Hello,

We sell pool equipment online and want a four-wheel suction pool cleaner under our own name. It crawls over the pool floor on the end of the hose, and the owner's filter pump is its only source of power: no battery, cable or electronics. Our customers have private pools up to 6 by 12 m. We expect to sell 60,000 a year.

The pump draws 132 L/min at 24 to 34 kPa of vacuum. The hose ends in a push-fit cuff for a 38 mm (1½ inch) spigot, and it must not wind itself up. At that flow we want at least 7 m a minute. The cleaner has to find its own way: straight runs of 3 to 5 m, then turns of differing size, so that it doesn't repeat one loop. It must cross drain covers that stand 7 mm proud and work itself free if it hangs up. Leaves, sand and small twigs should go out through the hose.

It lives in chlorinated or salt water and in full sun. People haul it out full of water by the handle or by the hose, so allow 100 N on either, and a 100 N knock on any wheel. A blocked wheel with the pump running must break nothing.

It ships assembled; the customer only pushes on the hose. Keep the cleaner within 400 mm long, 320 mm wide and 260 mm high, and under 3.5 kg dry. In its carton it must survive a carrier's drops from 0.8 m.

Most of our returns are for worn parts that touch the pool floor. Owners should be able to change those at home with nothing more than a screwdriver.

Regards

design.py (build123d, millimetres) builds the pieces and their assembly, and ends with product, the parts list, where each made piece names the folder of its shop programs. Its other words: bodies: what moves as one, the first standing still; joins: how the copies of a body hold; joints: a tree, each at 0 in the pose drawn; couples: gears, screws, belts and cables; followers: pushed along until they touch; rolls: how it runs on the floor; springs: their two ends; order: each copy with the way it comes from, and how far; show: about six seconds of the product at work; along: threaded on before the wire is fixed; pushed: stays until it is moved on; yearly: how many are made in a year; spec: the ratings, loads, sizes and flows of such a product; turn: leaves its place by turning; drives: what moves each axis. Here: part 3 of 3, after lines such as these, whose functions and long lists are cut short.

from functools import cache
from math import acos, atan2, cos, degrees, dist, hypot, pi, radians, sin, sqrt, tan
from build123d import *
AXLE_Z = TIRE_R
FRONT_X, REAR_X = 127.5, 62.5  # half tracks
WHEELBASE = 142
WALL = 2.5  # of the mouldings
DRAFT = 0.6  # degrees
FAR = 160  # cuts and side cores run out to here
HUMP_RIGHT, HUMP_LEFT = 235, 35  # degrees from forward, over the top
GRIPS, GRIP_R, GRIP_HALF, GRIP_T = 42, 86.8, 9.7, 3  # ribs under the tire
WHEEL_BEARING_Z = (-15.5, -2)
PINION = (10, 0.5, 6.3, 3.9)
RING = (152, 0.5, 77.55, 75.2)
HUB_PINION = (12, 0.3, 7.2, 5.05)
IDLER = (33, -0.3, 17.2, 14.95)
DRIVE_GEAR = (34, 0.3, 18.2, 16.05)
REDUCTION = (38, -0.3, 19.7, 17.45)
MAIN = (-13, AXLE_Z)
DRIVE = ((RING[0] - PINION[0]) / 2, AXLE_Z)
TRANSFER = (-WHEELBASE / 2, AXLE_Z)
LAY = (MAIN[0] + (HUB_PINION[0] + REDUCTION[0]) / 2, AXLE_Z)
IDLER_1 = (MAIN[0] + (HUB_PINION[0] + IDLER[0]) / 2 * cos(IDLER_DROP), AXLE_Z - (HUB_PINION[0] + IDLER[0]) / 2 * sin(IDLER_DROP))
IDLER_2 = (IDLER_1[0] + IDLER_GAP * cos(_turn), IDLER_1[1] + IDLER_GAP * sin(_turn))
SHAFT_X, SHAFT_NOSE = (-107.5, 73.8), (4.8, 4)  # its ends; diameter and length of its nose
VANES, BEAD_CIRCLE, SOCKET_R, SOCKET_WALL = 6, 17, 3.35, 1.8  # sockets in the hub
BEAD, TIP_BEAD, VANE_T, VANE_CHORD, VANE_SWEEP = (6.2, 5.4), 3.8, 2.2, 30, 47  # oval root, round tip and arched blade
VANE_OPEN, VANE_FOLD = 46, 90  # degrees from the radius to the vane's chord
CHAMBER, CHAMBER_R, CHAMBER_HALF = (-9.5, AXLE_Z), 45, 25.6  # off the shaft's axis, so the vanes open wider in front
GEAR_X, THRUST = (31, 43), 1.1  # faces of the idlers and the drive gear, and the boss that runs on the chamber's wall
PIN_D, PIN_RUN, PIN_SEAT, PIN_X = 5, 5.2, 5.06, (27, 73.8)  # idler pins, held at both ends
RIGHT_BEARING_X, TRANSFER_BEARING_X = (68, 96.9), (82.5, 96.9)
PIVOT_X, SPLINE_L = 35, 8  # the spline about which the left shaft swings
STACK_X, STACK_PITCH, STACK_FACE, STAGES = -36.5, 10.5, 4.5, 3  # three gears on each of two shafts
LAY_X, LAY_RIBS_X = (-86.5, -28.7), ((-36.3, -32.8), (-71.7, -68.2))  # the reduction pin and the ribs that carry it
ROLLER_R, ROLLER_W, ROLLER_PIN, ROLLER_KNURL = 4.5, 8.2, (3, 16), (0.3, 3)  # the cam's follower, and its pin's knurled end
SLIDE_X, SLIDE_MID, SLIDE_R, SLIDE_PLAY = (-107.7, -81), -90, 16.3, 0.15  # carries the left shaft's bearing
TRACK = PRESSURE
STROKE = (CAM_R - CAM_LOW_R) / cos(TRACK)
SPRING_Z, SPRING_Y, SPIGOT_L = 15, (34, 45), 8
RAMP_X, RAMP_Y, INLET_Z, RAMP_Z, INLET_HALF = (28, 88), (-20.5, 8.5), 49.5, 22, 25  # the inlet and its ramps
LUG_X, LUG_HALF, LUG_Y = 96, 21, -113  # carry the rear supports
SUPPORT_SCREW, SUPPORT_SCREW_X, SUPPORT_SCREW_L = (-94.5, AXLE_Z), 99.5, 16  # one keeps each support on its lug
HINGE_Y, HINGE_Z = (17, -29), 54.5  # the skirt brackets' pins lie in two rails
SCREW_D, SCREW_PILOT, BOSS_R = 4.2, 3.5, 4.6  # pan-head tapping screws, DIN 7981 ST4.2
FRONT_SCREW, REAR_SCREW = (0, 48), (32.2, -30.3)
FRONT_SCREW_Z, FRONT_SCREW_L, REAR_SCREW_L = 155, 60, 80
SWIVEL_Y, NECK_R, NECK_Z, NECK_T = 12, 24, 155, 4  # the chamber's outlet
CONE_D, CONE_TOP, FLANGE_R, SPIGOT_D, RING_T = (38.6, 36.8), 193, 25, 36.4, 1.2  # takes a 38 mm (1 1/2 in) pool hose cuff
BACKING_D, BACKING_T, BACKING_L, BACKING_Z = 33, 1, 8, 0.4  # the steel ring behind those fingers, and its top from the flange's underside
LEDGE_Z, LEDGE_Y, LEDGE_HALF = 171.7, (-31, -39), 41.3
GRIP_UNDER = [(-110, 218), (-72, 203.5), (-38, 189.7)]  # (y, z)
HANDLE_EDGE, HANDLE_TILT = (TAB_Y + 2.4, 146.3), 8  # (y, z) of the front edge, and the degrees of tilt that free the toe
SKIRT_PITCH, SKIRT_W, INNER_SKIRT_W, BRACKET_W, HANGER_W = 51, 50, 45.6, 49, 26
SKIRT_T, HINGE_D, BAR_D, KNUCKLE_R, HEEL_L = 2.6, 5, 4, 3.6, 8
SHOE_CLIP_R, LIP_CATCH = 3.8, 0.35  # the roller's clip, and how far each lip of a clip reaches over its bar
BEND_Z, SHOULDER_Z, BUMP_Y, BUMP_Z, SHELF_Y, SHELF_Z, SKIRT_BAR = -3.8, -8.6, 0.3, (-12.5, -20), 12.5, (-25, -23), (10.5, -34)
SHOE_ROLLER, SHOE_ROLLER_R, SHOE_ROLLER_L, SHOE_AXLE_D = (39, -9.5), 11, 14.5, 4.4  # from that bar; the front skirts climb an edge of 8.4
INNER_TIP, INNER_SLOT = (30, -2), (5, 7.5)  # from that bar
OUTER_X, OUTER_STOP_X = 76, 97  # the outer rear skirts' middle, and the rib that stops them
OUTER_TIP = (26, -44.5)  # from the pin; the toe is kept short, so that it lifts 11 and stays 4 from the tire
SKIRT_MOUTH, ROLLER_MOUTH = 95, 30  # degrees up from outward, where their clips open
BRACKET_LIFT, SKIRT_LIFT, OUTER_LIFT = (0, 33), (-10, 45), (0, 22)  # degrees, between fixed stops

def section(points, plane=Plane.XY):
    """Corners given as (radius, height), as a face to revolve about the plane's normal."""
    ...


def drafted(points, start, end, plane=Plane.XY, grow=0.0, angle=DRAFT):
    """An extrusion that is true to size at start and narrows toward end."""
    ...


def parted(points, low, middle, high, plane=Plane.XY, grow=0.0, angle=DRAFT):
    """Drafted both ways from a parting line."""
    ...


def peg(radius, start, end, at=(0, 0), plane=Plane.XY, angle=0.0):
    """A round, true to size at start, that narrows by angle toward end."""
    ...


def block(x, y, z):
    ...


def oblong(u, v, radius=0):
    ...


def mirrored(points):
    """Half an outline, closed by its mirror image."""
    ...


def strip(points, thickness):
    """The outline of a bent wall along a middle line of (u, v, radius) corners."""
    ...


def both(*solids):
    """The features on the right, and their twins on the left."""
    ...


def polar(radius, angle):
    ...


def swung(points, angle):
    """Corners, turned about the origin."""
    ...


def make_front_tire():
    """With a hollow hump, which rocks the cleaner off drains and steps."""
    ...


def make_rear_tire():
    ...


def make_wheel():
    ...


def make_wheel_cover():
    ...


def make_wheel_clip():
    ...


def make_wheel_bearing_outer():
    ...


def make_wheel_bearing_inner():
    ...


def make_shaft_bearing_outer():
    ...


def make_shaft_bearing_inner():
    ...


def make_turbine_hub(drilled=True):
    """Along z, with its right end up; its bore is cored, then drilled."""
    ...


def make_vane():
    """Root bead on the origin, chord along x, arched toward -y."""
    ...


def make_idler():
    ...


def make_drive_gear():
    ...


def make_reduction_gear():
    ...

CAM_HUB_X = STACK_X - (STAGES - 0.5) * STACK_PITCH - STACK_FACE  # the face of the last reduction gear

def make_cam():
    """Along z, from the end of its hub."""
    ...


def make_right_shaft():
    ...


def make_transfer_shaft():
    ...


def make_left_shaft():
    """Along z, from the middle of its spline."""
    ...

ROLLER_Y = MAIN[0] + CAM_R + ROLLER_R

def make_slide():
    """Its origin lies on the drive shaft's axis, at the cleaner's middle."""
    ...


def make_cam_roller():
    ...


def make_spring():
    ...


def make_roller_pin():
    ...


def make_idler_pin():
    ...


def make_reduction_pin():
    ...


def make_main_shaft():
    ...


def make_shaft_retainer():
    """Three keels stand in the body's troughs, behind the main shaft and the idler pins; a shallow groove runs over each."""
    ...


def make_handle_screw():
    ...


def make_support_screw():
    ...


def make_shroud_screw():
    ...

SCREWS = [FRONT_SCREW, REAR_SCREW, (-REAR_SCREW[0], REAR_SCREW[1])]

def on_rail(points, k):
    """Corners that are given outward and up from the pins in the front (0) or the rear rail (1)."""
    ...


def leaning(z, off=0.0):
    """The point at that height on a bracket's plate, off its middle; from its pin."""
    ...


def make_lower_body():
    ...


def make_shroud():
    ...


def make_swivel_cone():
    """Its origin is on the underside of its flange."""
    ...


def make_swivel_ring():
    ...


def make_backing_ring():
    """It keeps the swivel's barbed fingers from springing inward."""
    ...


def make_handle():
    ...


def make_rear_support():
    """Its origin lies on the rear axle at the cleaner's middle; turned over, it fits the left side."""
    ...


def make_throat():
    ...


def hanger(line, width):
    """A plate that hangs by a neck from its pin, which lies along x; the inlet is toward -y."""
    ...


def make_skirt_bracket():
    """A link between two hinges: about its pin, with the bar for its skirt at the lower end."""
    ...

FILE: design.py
def make_outer_rear_skirt():
    """In one piece with its pin."""
    sole = SKIRT_T / 2 - HINGE_Z
    return hanger([(*leaning(sole), 5), (OUTER_TIP[0] - 0.1, sole, 4.9), OUTER_TIP], SKIRT_W)


def clip_bore(diameter, centre, toward):
    """The bore of a C-shaped clip, and its mouth with a lead-in."""
    gap = diameter / 2 - LIP_CATCH
    lips = mirrored([(gap, 0), (gap, diameter / 2 + 0.3), (gap + 1.5, diameter + 2)])
    half = peg(diameter / 2 + 0.1, 0, SKIRT_W / 2 + 1, plane=Plane.YZ, angle=-DRAFT) + drafted(lips, 0, SKIRT_W / 2 + 1, Plane.YZ, angle=-DRAFT)
    return both(half.rotate(Axis.X, toward - 90).translate((0, *centre)))


def skirt(line, width):
    """A bent flap that clips on its bracket's bar, about that bar. Its heel and the cups at its ends stop it on the bracket."""
    down, up = (atan2(BEND_Z - SKIRT_BAR[1], -SKIRT_BAR[0]) - radians(lift) for lift in SKIRT_LIFT)
    face = SKIRT_T / 2
    cup = [*swung([(0, face), (2 * HEEL_L, face)], down), *swung([(2 * HEEL_L, -face), (0, -face)], up)]
    heel = swung([(-0.5, face), (HEEL_L, face, 0.8), (HEEL_L, face + 2, 1), (-0.5, KNUCKLE_R - 0.2)], down)
    with BuildPart() as part:
        add(parted(strip([(-1, 2 - KNUCKLE_R), *line], SKIRT_T), -width / 2, 0, width / 2, Plane.YZ))
        add([peg(KNUCKLE_R, 0, end, plane=Plane.YZ, angle=DRAFT) for end in (-width / 2, width / 2)])
        add(parted(heel, -width / 2, 0, width / 2, Plane.YZ))
        add(both(drafted(cup, HANGER_W / 2, width / 2 + 1, Plane.YZ, angle=-DRAFT)), mode=Mode.SUBTRACT)
        add(clip_bore(BAR_D, (0, 0), SKIRT_MOUTH), mode=Mode.SUBTRACT)
    return part.part


def make_front_skirt():
    """It lies nearly flat behind its roller, so that an edge lifts it."""
    tongue, (y, z), curl = SKIRT_W / 2 - SHOE_ROLLER_L - 0.3, SHOE_ROLLER, SHOE_ROLLER_R - SKIRT_T
    with BuildPart() as part:
        add(skirt([(y + 3.7, z - 10.5, curl), (y + 8.3, z - 3)], SKIRT_W))
        add([block(x, (y - SHOE_ROLLER_R - 0.6, FAR), (-FAR, 0)) for x in ((tongue, FAR), (-FAR, -tongue))], mode=Mode.SUBTRACT)
        # The roller's clip, on a web in the tongue's curl
        add([peg(SHOE_CLIP_R, 0, end, SHOE_ROLLER, Plane.YZ, DRAFT) for end in (-tongue, tongue)])
        add(parted(oblong((y - WALL, y), (z - curl, z - 2)), -tongue, 0, tongue, Plane.YZ))
        add(clip_bore(SHOE_AXLE_D, SHOE_ROLLER, ROLLER_MOUTH), mode=Mode.SUBTRACT)
    return part.part


def make_skirt_roller():
    """Two rollers on one axle."""
    end = SKIRT_W / 2
    half = [(SHOE_AXLE_D / 2, end - SHOE_ROLLER_L), (SHOE_ROLLER_R, end - SHOE_ROLLER_L + 0.25, 1), (SHOE_ROLLER_R, end, 0.8),
        (SHOE_ROLLER_R - 1.9, end), (SHOE_ROLLER_R - 2.1, end - SHOE_ROLLER_L + 2.2), (0, end - SHOE_ROLLER_L + 2.2)]
    with BuildPart() as part:
        revolve(section([*half, *((p[0], -p[1], *p[2:]) for p in reversed(half))]), Axis.Z)
    return part.part


def skirt_slot():
    return drafted(oblong((-HANGER_W / 2, HANGER_W / 2), INNER_SLOT), -6, -FAR, angle=-DRAFT)


def make_inner_rear_skirt():
    sole = SKIRT_T / 2 - HINGE_Z - SKIRT_BAR[1]
    with BuildPart() as part:
        add(skirt([(INNER_TIP[0] / 2, sole, 9), (INNER_TIP[0] - 0.5, sole, 9), INNER_TIP], INNER_SKIRT_W))
        add(skirt_slot(), mode=Mode.SUBTRACT)
    return part.part


# ---------------------------------------------------------------- assembly


def across(x, at, angle=0.0, way=1):
    """Stands a piece's z across the cleaner on the axis at (y, z), and turns its x up from forward by angle."""
    return Plane((x, *at), (0, *polar(1, radians(angle))), (way, 0, 0)).location


def meshed(at, gear, other_at, other, other_angle):
    """The angle at which a gear's teeth fall into its neighbour's."""
    line = degrees(atan2(at[1] - other_at[1], at[0] - other_at[0]))
    return line + 180 - 180 / gear[0] - (other_angle - line) * other[0] / gear[0]


# The shafts' pinions stand at 0; every other gear follows from them
IDLER_2_ANGLE = meshed(IDLER_2, IDLER, DRIVE, DRIVE_GEAR, 0)
IDLER_1_ANGLE = meshed(IDLER_1, IDLER, IDLER_2, IDLER, IDLER_2_ANGLE)
HUB_ANGLE = meshed(MAIN, HUB_PINION, IDLER_1, IDLER, IDLER_1_ANGLE) % (360 / HUB_PINION[0])
STACK = [(MAIN, HUB_ANGLE)]
for _stage in range(2 * STAGES):
    _axis = MAIN if _stage % 2 else LAY
    STACK.append((_axis, meshed(_axis, REDUCTION, STACK[-1][0], HUB_PINION, STACK[-1][1]) % (360 / REDUCTION[0])))
VANE_ANGLES = [HUB_ANGLE + 360 * k / VANES for k in range(VANES)]
VANE_AT = [(MAIN[0] + BEAD_CIRCLE * cos(radians(a)), MAIN[1] + BEAD_CIRCLE * sin(radians(a))) for a in VANE_ANGLES]


def vane_chord(at, angle):
    """At rest, the vanes in front of the shaft lie folded; the others fall open against the chamber's wall or the socket's lip."""
    if cos(radians(angle - VANE_OPEN)) > 0:
        return VANE_FOLD
    clear = lambda chord: dist([a + b for a, b in zip(at, polar(VANE_CHORD, radians(angle - chord)))], CHAMBER) < CHAMBER_R - TIP_BEAD / 2 - 0.05
    return next(tenth / 10 for tenth in range(10 * VANE_OPEN, 10 * VANE_FOLD) if clear(tenth / 10))


VANE_SETS = [vane_chord(at, angle) for at, angle in zip(VANE_AT, VANE_ANGLES)]
# Wheels: right front, left front, right rear, left rear; x, y, the way the cover faces, and whole teeth turned
WHEELS = [(FRONT_X, 0, 1, 16), (-FRONT_X, 0, -1, 20), (REAR_X, -WHEELBASE, -1, 15), (-REAR_X, -WHEELBASE, 1, 23)]
WHEEL_NAMES = ["right front wheel", "left front wheel", "right rear wheel", "left rear wheel"]
SKIRT_X = [(k - 1.5) * SKIRT_PITCH for k in range(4)]
BRACKETS = [*((x, 0) for x in SKIRT_X), *((x, 1) for x in SKIRT_X[1:3])]  # x, and the rail
BARS = [on_rail([SKIRT_BAR], k)[0] for k in range(2)]
SHOE_AXLE = (BARS[0][0] + SHOE_ROLLER[0], BARS[0][1] + SHOE_ROLLER[1])


def on_wheel(k, z=0.0, angle=None):
    x, y, way, teeth = WHEELS[k]
    return across(x + way * z, (y, AXLE_Z), teeth * 360 / RING[0] if angle is None else angle, way)


def tire_on(k, near):
    """A tire, keyed on its wheel's ribs as near to that angle as they allow."""
    first, pitch = WHEELS[k][3] * 360 / RING[0], 360 / GRIPS
    return on_wheel(k, angle=first + pitch * round((near - first) / pitch))


SHAFT_BEARINGS = [*(across(x, DRIVE) for x in RIGHT_BEARING_X), across(SLIDE_X[0], DRIVE),
    *(across(way * x, TRANSFER, 0, way) for way in (1, -1) for x in TRANSFER_BEARING_X)]
WHEEL_BEARINGS = [on_wheel(k, z) for k in range(4) for z in WHEEL_BEARING_Z]

if __name__ == "__main__":
    wheel, cover, clip, front_tire, rear_tire = make_wheel(), make_wheel_cover(), make_wheel_clip(), make_front_tire(), make_rear_tire()
    vane, idler, idler_pin, reduction_gear, spring = make_vane(), make_idler(), make_idler_pin(), make_reduction_gear(), make_spring()
    support, transfer_shaft, handle_screw, support_screw = make_rear_support(), make_transfer_shaft(), make_handle_screw(), make_support_screw()
    wheel_outer, wheel_inner = make_wheel_bearing_outer(), make_wheel_bearing_inner()
    shaft_outer, shaft_inner = make_shaft_bearing_outer(), make_shaft_bearing_inner()
    bracket, front_skirt, roller = make_skirt_bracket(), make_front_skirt(), make_skirt_roller()
    outer_skirt, inner_skirt = make_outer_rear_skirt(), make_inner_rear_skirt()
    assembly = Compound(children=[
        Location() * make_lower_body(),  # Lower body-1
        Location() * make_shroud(),  # Shroud-1
        Location() * make_handle(),  # Handle-1
        Location((*FRONT_SCREW, FRONT_SCREW_Z)) * make_shroud_screw(),  # Shroud screw-1
        *[Location((*at, LEDGE_Z)) * handle_screw for at in SCREWS[1:]],  # Handle screw
        Location((0, SWIVEL_Y, NECK_Z + RING_T)) * make_swivel_cone(),  # Swivel cone-1
        Location((0, SWIVEL_Y, NECK_Z)) * make_swivel_ring(),  # Swivel ring-1
        Location((0, SWIVEL_Y, NECK_Z + RING_T + BACKING_Z - BACKING_L)) * make_backing_ring(),  # Backing ring-1
        Location() * make_throat(),  # Throat-1
        across(SHAFT_X[0], MAIN) * make_main_shaft(),  # Main shaft-1
        Location() * make_shaft_retainer(),  # Shaft retainer-1
        across(0, MAIN, HUB_ANGLE) * make_turbine_hub(),  # Turbine hub-1
        *[across(0, at, angle - chord, -1) * vane for at, angle, chord in zip(VANE_AT, VANE_ANGLES, VANE_SETS)],  # Vane
        *[across(PIN_X[0], at) * idler_pin for at in (IDLER_1, IDLER_2)],  # Idler pin
        *[across(GEAR_X[0], at, angle) * idler for at, angle in ((IDLER_1, IDLER_1_ANGLE), (IDLER_2, IDLER_2_ANGLE))],  # Idler
        across(GEAR_X[0], DRIVE) * make_drive_gear(),  # Drive gear-1
        across(0, DRIVE) * make_right_shaft(),  # Right shaft-1

        across(PIVOT_X, DRIVE, 0, -1) * make_left_shaft(),  # Left shaft-1
        across(LAY_X[0], LAY) * make_reduction_pin(),  # Reduction pin-1
        *[across(STACK_X - k * STACK_PITCH / 2, at, angle, -1) * reduction_gear for k, (at, angle) in enumerate(STACK[1:])],  # Reduction gear
        across(CAM_HUB_X, MAIN, STACK[-1][1], -1) * make_cam(),  # Cam-1
        Location((0, *DRIVE)) * make_slide(),  # Slide-1
        across(SLIDE_MID, (ROLLER_Y, AXLE_Z)) * make_cam_roller(),  # Cam roller-1
        across(SLIDE_MID - ROLLER_PIN[1] / 2, (ROLLER_Y, AXLE_Z)) * make_roller_pin(),  # Roller pin-1
        *[Location((SLIDE_MID, SPRING_Y[0], AXLE_Z + z), (-90, 0, 0)) * spring for z in (SPRING_Z, -SPRING_Z)],  # Spring
        *[across(0, TRANSFER, 0, way) * transfer_shaft for way in (1, -1)],  # Transfer shaft
        *[place * shaft_outer for place in SHAFT_BEARINGS],  # Shaft bearing outer
        *[place * shaft_inner for place in SHAFT_BEARINGS],  # Shaft bearing inner
        *[Location((0, -WHEELBASE, AXLE_Z), (0, turn, 0)) * support for turn in (0, 180)],  # Rear support
        *[across(way * SUPPORT_SCREW_X, SUPPORT_SCREW, 0, way) * support_screw for way in (1, -1)],  # Support screw
        *[on_wheel(k) * wheel for k in range(4)],  # Wheel
        *[tire_on(k, angle) * front_tire for k, angle in enumerate((HUMP_RIGHT, HUMP_LEFT))],  # Front tire
        *[tire_on(k, angle) * rear_tire for k, angle in ((2, 94), (3, 102))],  # Rear tire
        *[on_wheel(k) * cover for k in range(4)],  # Wheel cover
        *[on_wheel(k, angle=90) * clip for k in range(4)],  # Wheel clip
        *[place * wheel_outer for place in WHEEL_BEARINGS],  # Wheel bearing outer
        *[place * wheel_inner for place in WHEEL_BEARINGS],  # Wheel bearing inner
        *[Location((x, HINGE_Y[k], HINGE_Z), (0, 0, 180 * k)) * bracket for x, k in BRACKETS],  # Skirt bracket
        *[Location((x, *BARS[0])) * front_skirt for x in SKIRT_X],  # Front skirt
        *[across(x, SHOE_AXLE) * roller for x in SKIRT_X],  # Skirt roller
        *[Location((x, HINGE_Y[1], HINGE_Z), (0, 0, 180)) * outer_skirt for x in (-OUTER_X, OUTER_X)],  # Outer rear skirt
        *[Location((x, *BARS[1]), (0, 0, 180)) * inner_skirt for x in SKIRT_X[1:3]],  # Inner rear skirt
    ])


# ---------------------------------------------------------------- product


def made(name, material, finish):
    return {name: {"folder": name.lower().replace(" ", "_"), "material": material, "finish": finish}}


def copies(name, *numbers):
    return [f"{name}-{n}" for n in numbers]


def hinge(name, at, on="frame", axis=(1, 0, 0), **more):
    return {"name": name, "type": "hinge", "on": on, "moves": name, "at": list(at), "axis": list(axis), **more}


def geared(follows, drive, ratio, *between):
    return {"follows": follows, "drive": drive, "ratio": ratio, "between": list(between)}


def put(names, way, travel, **more):
    return {"put": [names] if isinstance(names, str) else names, "from": list(way), "travel": travel, **more}


def bearing(kind, n, way):
    return put([f"{kind} bearing outer-{n}", f"{kind} bearing inner-{n}"], (way, 0, 0), 45)


BLACK, WHITE, BLUE, NATURAL, CREAM = "#17171a plastic", "#e4e2ee plastic", "#0b4fa8 plastic", "#f2f2f2 plastic", "#eadfc4 plastic"
ACETAL, FILLED, STAINLESS = "acetal (POM)", "PBT-GF30", "stainless steel 316"
WHEEL_UNIT = {"bought": "open ball bearing 6902, 15 x 28 x 7, acetal races and 316 stainless balls", "material": ACETAL, "finish": NATURAL}
SHAFT_UNIT = {"bought": "double-row ball bearing 12.7 x 28.6 x 11.1, acetal races and 316 stainless balls", "material": ACETAL, "finish": NATURAL}
SHAFTS = [*copies("Right shaft", 1, 1), "Left shaft-1", *copies("Transfer shaft", 1, 1, 2, 2)]  # of each shaft bearing
STAGE_NAMES = [f"reduction {k + 1}" for k in range(2 * STAGES - 1)] + ["cam"]
TIRES = copies("Front tire", 1, 2) + copies("Rear tire", 1, 2)
REAR_SKIRTS = ["Outer rear skirt-1", "Inner rear skirt-1", "Inner rear skirt-2", "Outer rear skirt-2"]
UP, DOWN, RIGHT, LEFT = (0, 0, 1), (0, 0, -1), (1, 0, 0), (-1, 0, 0)
TRAIN = DRIVE_GEAR[0] / HUB_PINION[0] * RING[0] / PINION[0]  # 43 turns of the turbine to one of a wheel


def wheel_group(k):
    way = WHEELS[k][2]
    steps = [{"put": [f"Wheel-{k + 1}"]}, bearing("Wheel", 2 * k + 1, -way), bearing("Wheel", 2 * k + 2, way), put(TIRES[k], (way, 0, 0), 40),
        put(f"Wheel cover-{k + 1}", (way, 0, 0), 30)]
    return {"group": WHEEL_NAMES[k], "steps": steps}


def slid_in(name, x, shift=0.0, **more):
    """Up into the rail at its middle, and outward to x."""
    return {"put": [name], "path": [[shift - x, 0, 0], [0, 0, -70]], **more}


def shaft_group(name, shaft, first, way):
    return {"group": name, "steps": [{"put": [shaft]}, bearing("Shaft", first, -way), bearing("Shaft", first + 1, way)]}


product = {
    "name": "Four-wheel suction pool cleaner",
    "yearly": 60000,
    "pieces": {
        **made("Lower body", "ABS", BLACK), **made("Shroud", "ASA", WHITE), **made("Handle", "ASA", BLUE), **made("Rear support", "ASA", WHITE),
        **made("Swivel cone", ACETAL, NATURAL), **made("Swivel ring", ACETAL, BLUE), **made("Throat", "ABS", BLACK),
        **made("Turbine hub", ACETAL, CREAM), **made("Vane", ACETAL, CREAM), **made("Shaft retainer", ACETAL, CREAM),
        **made("Idler", ACETAL, NATURAL), **made("Drive gear", ACETAL, NATURAL), **made("Reduction gear", ACETAL, NATURAL),
        **made("Cam", ACETAL, NATURAL), **made("Slide", ACETAL, NATURAL), **made("Cam roller", ACETAL, NATURAL),
        **made("Right shaft", FILLED, BLACK), **made("Left shaft", FILLED, BLACK), **made("Transfer shaft", FILLED, BLACK),
        **made("Main shaft", STAINLESS, "stainless steel"), **made("Idler pin", STAINLESS, "stainless steel"),
        **made("Reduction pin", STAINLESS, "stainless steel"), **made("Roller pin", STAINLESS, "stainless steel"),
        **made("Spring", STAINLESS, "stainless steel"), **made("Backing ring", STAINLESS, "stainless steel"),
        **made("Wheel", ACETAL, BLACK), **made("Wheel cover", "ASA", WHITE), **made("Wheel clip", ACETAL, WHITE),
        **made("Front tire", "TPU", "#0a58b4 rubber"), **made("Rear tire", "TPU", "#0a58b4 rubber"),
        **made("Skirt bracket", ACETAL, BLACK), **made("Front skirt", ACETAL, BLACK), **made("Skirt roller", ACETAL, BLACK),
        **made("Outer rear skirt", ACETAL, BLACK), **made("Inner rear skirt", ACETAL, BLACK),
        "Shroud screw": {"bought": f"TAPPING {SCREW_D}x{FRONT_SCREW_L}", "material": STAINLESS, "finish": "stainless steel"},
        "Handle screw": {"bought": f"TAPPING {SCREW_D}x{REAR_SCREW_L}", "material": STAINLESS, "finish": "stainless steel"},
        "Support screw": {"bought": f"TAPPING {SCREW_D}x{SUPPORT_SCREW_L}", "material": STAINLESS, "finish": "stainless steel"},
        "Wheel bearing outer": {**WHEEL_UNIT, "grams": 5}, "Wheel bearing inner": {**WHEEL_UNIT, "grams": 1},
        "Shaft bearing outer": {**SHAFT_UNIT, "grams": 10}, "Shaft bearing inner": {**SHAFT_UNIT, "grams": 2},
    },
    "bodies": {
        "frame": ["Lower body-1"],
        "turbine": ["Turbine hub-1"],
        **{f"vane {n}": [f"Vane-{n}"] for n in range(1, VANES + 1)},
        "idler 1": ["Idler-1"], "idler 2": ["Idler-2"],
        "right shaft": ["Drive gear-1", "Right shaft-1", *copies("Shaft bearing inner", 1, 2)],
        "steering": ["Slide-1", "Roller pin-1", "Shaft bearing outer-3"],
        "cam roller": ["Cam roller-1"],
        "left shaft": ["Left shaft-1", "Shaft bearing inner-3"],
        **{name: [f"Reduction gear-{k + 1}"] + ["Cam-1"] * (name == "cam") for k, name in enumerate(STAGE_NAMES)},
        "right transfer": ["Transfer shaft-1", *copies("Shaft bearing inner", 4, 5)],
        "left transfer": ["Transfer shaft-2", *copies("Shaft bearing inner", 6, 7)],
        **{name: [f"Wheel-{k + 1}", TIRES[k], f"Wheel cover-{k + 1}", *copies("Wheel bearing outer", 2 * k + 1, 2 * k + 2)]
            for k, name in enumerate(WHEEL_NAMES)},
        "swivel": ["Swivel cone-1", "Backing ring-1"],
        **{f"skirt bracket {n}": [f"Skirt bracket-{n}"] for n in range(1, len(BRACKETS) + 1)},
        **{f"front skirt {n}": [f"Front skirt-{n}"] for n in range(1, 5)},
        **{f"skirt roller {n}": [f"Skirt roller-{n}"] for n in range(1, 5)},
        **{f"rear skirt {k + 1}": [name] for k, name in enumerate(REAR_SKIRTS)},
    },
    # The bearings' standing rings slide home: shoulders, the wheel clips and the shroud's side walls shut them in
    "joins": [
        *([f"Wheel bearing outer-{k + 1}", f"Wheel-{k // 2 + 1}", "press"] for k in range(8)),
        *([f"Shaft bearing inner-{k + 1}", shaft, "press"] for k, shaft in enumerate(SHAFTS)),
        ["Drive gear-1", "Right shaft-1", "press"],  # splined
        ["Throat-1", "Lower body-1", "snap"],
        *([f"Wheel clip-{k + 1}", axle, "snap"] for k, axle in enumerate(["Lower body-1", "Lower body-1", *copies("Rear support", 1, 2)])),
        *([f"Wheel cover-{k + 1}", f"Wheel-{k + 1}", "snap"] for k in range(4)),
        # A tire is stretched over the rim, whose ribs then hold it by its channel and keys
        *([TIRES[k], f"Wheel-{k + 1}", "press"] for k in range(4)),
        ["Roller pin-1", "Slide-1", "press"],  # knurled
        ["Swivel cone-1", "Shroud-1", "snap"],
        ["Backing ring-1", "Swivel cone-1", "snap"],
        *([f"Skirt roller-{n}", f"Front skirt-{n}", "snap"] for n in range(1, 5)),
        *([name, f"Skirt bracket-{k + 1}", "snap"] for k, name in enumerate(copies("Front skirt", 1, 2, 3, 4) + REAR_SKIRTS[1:3])),
    ],
    "joints": [
        hinge("turbine", (0, *MAIN)),
        *(hinge(f"vane {k + 1}", (0, *at), "turbine", range=[VANE_SETS[k] - VANE_FOLD, VANE_SETS[k] - VANE_OPEN], holds_by="load")
            for k, at in enumerate(VANE_AT)),
        hinge("idler 1", (sum(GEAR_X) / 2, *IDLER_1)), hinge("idler 2", (sum(GEAR_X) / 2, *IDLER_2)),
        hinge("right shaft", (RIGHT_BEARING_X[1], *DRIVE)),
        # The slide moves along its track, and the left shaft swings with it about its spline: one hinge for both
        hinge("steering", (PIVOT_X, *DRIVE), axis=(0, -sin(TRACK), cos(TRACK)), range=[0, round(degrees(STROKE / (PIVOT_X - SLIDE_MID)), 2)]),
        hinge("cam roller", (SLIDE_MID, ROLLER_Y, AXLE_Z), "steering"),
        hinge("left shaft", (SLIDE_X[0], *DRIVE), "steering"),
        *(hinge(name, (STACK_X - (k + 1) * STACK_PITCH / 2, *STACK[k + 1][0])) for k, name in enumerate(STAGE_NAMES)),
        hinge("right transfer", (LUG_X, *TRANSFER)), hinge("left transfer", (-LUG_X, *TRANSFER)),
        *(hinge(name, (*WHEELS[k][:2], AXLE_Z)) for k, name in enumerate(WHEEL_NAMES)),
        hinge("swivel", (0, SWIVEL_Y, NECK_Z), axis=UP),
        # At 0 the brackets hang on their stops, and their skirts lie on the floor; these sink further over a dip, or when the cleaner is lifted
        *(hinge(f"skirt bracket {n + 1}", (x, HINGE_Y[k], HINGE_Z), axis=(RIGHT, LEFT)[k], range=list(BRACKET_LIFT), holds_by="load")
            for n, (x, k) in enumerate(BRACKETS)),
        *(hinge(f"front skirt {n}", (x, *BARS[0]), f"skirt bracket {n}", range=list(SKIRT_LIFT), holds_by="load", lifted=True)
            for n, x in enumerate(SKIRT_X, 1)),
        *(hinge(f"skirt roller {n}", (x, *SHOE_AXLE), f"front skirt {n}") for n, x in enumerate(SKIRT_X, 1)),
        *(hinge(f"rear skirt {n}", (SKIRT_X[n - 1], *BARS[1]), f"skirt bracket {n + 3}", LEFT, range=list(SKIRT_LIFT), holds_by="load", lifted=True)
            for n in (2, 3)),
        *(hinge(f"rear skirt {n}", (x, HINGE_Y[1], HINGE_Z), axis=LEFT, range=list(OUTER_LIFT), holds_by="load")
            for n, x in ((1, -OUTER_X), (4, OUTER_X))),
    ],
    "couples": [
        geared("idler 1", "turbine", -HUB_PINION[0] / IDLER[0], "Idler-1", "Turbine hub-1"),
        geared("idler 2", "idler 1", -1, "Idler-2", "Idler-1"),
        geared("right shaft", "idler 2", -IDLER[0] / DRIVE_GEAR[0], "Drive gear-1", "Idler-2"),
        geared("right front wheel", "right shaft", PINION[0] / RING[0], "Wheel-1", "Right shaft-1"),
        geared("left shaft", "right shaft", 1, "Left shaft-1", "Drive gear-1"),
        geared("left front wheel", "left shaft", PINION[0] / RING[0], "Wheel-2", "Left shaft-1"),
        *(geared(f"{side} transfer", f"{side} front wheel", RING[0] / PINION[0], f"Transfer shaft-{n}", f"Wheel-{n}")
            for n, side in ((1, "right"), (2, "left"))),
        *(geared(f"{side} rear wheel", f"{side} transfer", PINION[0] / RING[0], f"Wheel-{n + 2}", f"Transfer shaft-{n}")
            for n, side in ((1, "right"), (2, "left"))),
        *(geared(name, (["turbine"] + STAGE_NAMES)[k], -HUB_PINION[0] / REDUCTION[0], f"Reduction gear-{k + 1}",
            f"Reduction gear-{k}" if k else "Turbine hub-1") for k, name in enumerate(STAGE_NAMES)),
    ],
    "followers": [
        {"joint": "steering", "between": ["Cam roller-1", "Cam-1"], "toward": 1},
        *({"joint": f"vane {n}", "between": [f"Vane-{n}", "Lower body-1", "Shroud-1"], "pushed": True} for n in range(1, VANES + 1)),
    ],
    "springs": [{"copy": f"Spring-{k + 1}", "from": ["steering", [SLIDE_MID, SPRING_Y[0], AXLE_Z + z]],
        "to": ["frame", [SLIDE_MID, SPRING_Y[1], AXLE_Z + z]]} for k, z in enumerate((SPRING_Z, -SPRING_Z))],
    "rolls": {"along": [0, 1, 0], "wheels": [*([name, TIRES[k]] for k, name in enumerate(WHEEL_NAMES) if k > 1),
        *([f"skirt roller {n}", f"Skirt roller-{n}"] for n in range(1, 5))], "driven_by": "right rear wheel"},
    # The throat's jet gives the turbine 0.1 N m at 600 rpm (14 rpm at the wheels) and 0.35 N m at stall
    "drives": [{"joint": "turbine", "by": ["Lower body-1", "Turbine hub-1"], "rated": 0.1, "peak": 0.35, "speed": 3600}],
    "order": [
        {"put": ["Lower body-1"]},
        {"group": "rotor", "steps": [{"put": ["Turbine hub-1"]}, *(put(f"Vane-{n}", RIGHT, 60) for n in range(1, VANES + 1))]},
        put("@rotor", UP, 70),
        # Gears and cam lie in their cradles, 0.8 low, until the chamfered pin and shaft pick them up
        *({"put": [f"Reduction gear-{n}"], "path": [[0, 2.3, 0.5], [0, 0, 50]]} for n in (1, 3, 5)),
        put("Reduction pin-1", LEFT, 110),
        *({"put": [f"Reduction gear-{n}"], "path": [[0, -2.1, 0.4], [0, 0, 50]]} for n in (2, 4)),
        {"group": "cam", "steps": [{"put": ["Reduction gear-6"]}, put("Cam-1", LEFT, 20)]},
        {"put": ["@cam"], "path": [[0, -2.1, 0.4], [0, 0, 70]]},
        put("Main shaft-1", RIGHT, 230),
        {"put": ["Idler-1"], "path": [[0, 2, -1], [0, 2.6, 0], [0, 0, 60]]}, put("Idler pin-1", RIGHT, 110),
        {"put": ["Idler-2"], "path": [[0, 3.6, 1.3], [0, 0, 50]]}, put("Idler pin-2", RIGHT, 90),
        put("Shaft retainer-1", UP, 40),
        {"put": ["Drive gear-1"], "path": [[0, 2.1, 0], [0, 0, 50]]},
        shaft_group("right shaft", "Right shaft-1", 1, 1), put("@right shaft", RIGHT, 90),
        {"group": "slide", "steps": [{"put": ["Slide-1"]}, put("Cam roller-1", (0, -1, 0), 20), put("Roller pin-1", LEFT, 30),
            put("Left shaft-1", RIGHT, 70), bearing("Shaft", 3, -1), {"put": copies("Spring", 1, 2), "path": [[0, SPIGOT_L + 0.5, 0], [-40, 0, 0]]}]},
        # It goes in at the aft end of its track, where the free springs pass on to their ramps, and forward as the roller reaches the cam
        {"put": ["@slide"], "path": [[-15, 0, 0], [0, *polar(-4, TRACK)], [-170, 0, 0]]},
        *(step for n, way in ((1, 1), (2, -1)) for step in (
            shaft_group(f"transfer shaft {n}", f"Transfer shaft-{n}", 2 * n + 2, way), put(f"@transfer shaft {n}", (way, 0, 0), 70),
            put(f"Rear support-{n}", (way, 0, 0), 80), put(f"Support screw-{n}", (way, 0, 0), 40),
            wheel_group(n + 1), {"put": [f"@{WHEEL_NAMES[n + 1]}"], "path": [[-way * 21.5, 0, 0], [0, -200, 0]]},
            put(f"Wheel clip-{n + 2}", (-way, 0, 0), 30))),
        # The backing ring follows the cone, whose fingers must spring inward to pass the neck
        {"group": "shroud", "steps": [{"put": ["Shroud-1"]}, put("Swivel ring-1", UP, 40), put("Swivel cone-1", UP, 50),
            put("Backing ring-1", DOWN, 60)]},
        put("@shroud", UP, 120), put("Shroud screw-1", UP, 100),
        # The handle goes in nose first, and swings down about its front edge
        {"put": ["Handle-1"], "turn": {"at": [0, *HANDLE_EDGE], "axis": list(LEFT), "angle": HANDLE_TILT}, "path": [[0, -1.6, 1.25], [0, 0, 80]]},
        put(copies("Handle screw", 1, 2), UP, 140),
        *(step for k, way in enumerate((RIGHT, LEFT)) for step in (wheel_group(k), put(f"@{WHEEL_NAMES[k]}", way, 40),
            put(f"Wheel clip-{k + 1}", way, 30))),
        slid_in("Skirt bracket-1", SKIRT_X[0]), slid_in("Skirt bracket-4", SKIRT_X[3]),
        slid_in("Outer rear skirt-1", -OUTER_X), slid_in("Outer rear skirt-2", OUTER_X),
        # The last one of a rail finds room when its neighbour is pushed outward
        *(step for n in (2, 5) for step in (slid_in(f"Skirt bracket-{n + 1}", SKIRT_X[2]),
            slid_in(f"Skirt bracket-{n}", SKIRT_X[1], SKIRT_X[1] + 2.8, aside={f"Skirt bracket-{n + 1}": [0.9, 0, 0]}))),
        *(step for n in range(1, 5) for step in ({"group": f"front skirt {n}",
            "steps": [{"put": [f"Front skirt-{n}"]}, put(f"Skirt roller-{n}", (0, *polar(1, radians(ROLLER_MOUTH))), 30)]},
            put(f"@front skirt {n}", (0, *polar(-1, radians(SKIRT_MOUTH))), 40))),
        *(put(name, (0, *polar(-1, radians(180 - SKIRT_MOUTH))), 40) for name in REAR_SKIRTS[1:3]),
        put("Throat-1", DOWN, 60),
    ],
    "show": [
        {"move": {"turbine": 35 * TRAIN, "swivel": 60}, "seconds": 2.1, "steady": True},
        {"move": {"turbine": 55 * TRAIN, "front skirt 2": 20, "front skirt 3": 20, "skirt bracket 2": 18, "skirt bracket 3": 18}, "seconds": 1.2,
            "steady": True},
        {"move": {"turbine": 75 * TRAIN, "front skirt 2": 0, "front skirt 3": 0, "skirt bracket 2": 0, "skirt bracket 3": 0, "rear skirt 2": 25,
            "rear skirt 3": 25, "skirt bracket 5": 20, "skirt bracket 6": 20}, "seconds": 1.2, "steady": True},
        {"move": {"turbine": 95 * TRAIN, "rear skirt 2": 0, "rear skirt 3": 0, "skirt bracket 5": 0, "skirt bracket 6": 0, "swivel": -40},
            "seconds": 1.2, "steady": True},
    ],
    "spec": {
        "size": [288, 345, 228.5],
        "flows": [{"of": "water", "bar": 0.3, "in": [0, -6, INLET_Z - 1], "out": [0, SWIVEL_Y, CONE_TOP - 2], "bore": 14}],
        # Hauled out full of water by its handle or its hose, knocked on a front and a rear wheel, and stalled
        "loads": [{"on": "Handle-1", "newtons": 100, "way": list(UP), "at": [0, *GRIP_UNDER[1]]},
            {"on": "Swivel cone-1", "newtons": 100, "way": list(UP)},
            *({"on": f"Wheel-{n}", "newtons": 100, "way": list(UP)} for n in (2, 3)), {"joint": "turbine", "newton_metres": 0.35}],
        "grams": 3150,
    },
}
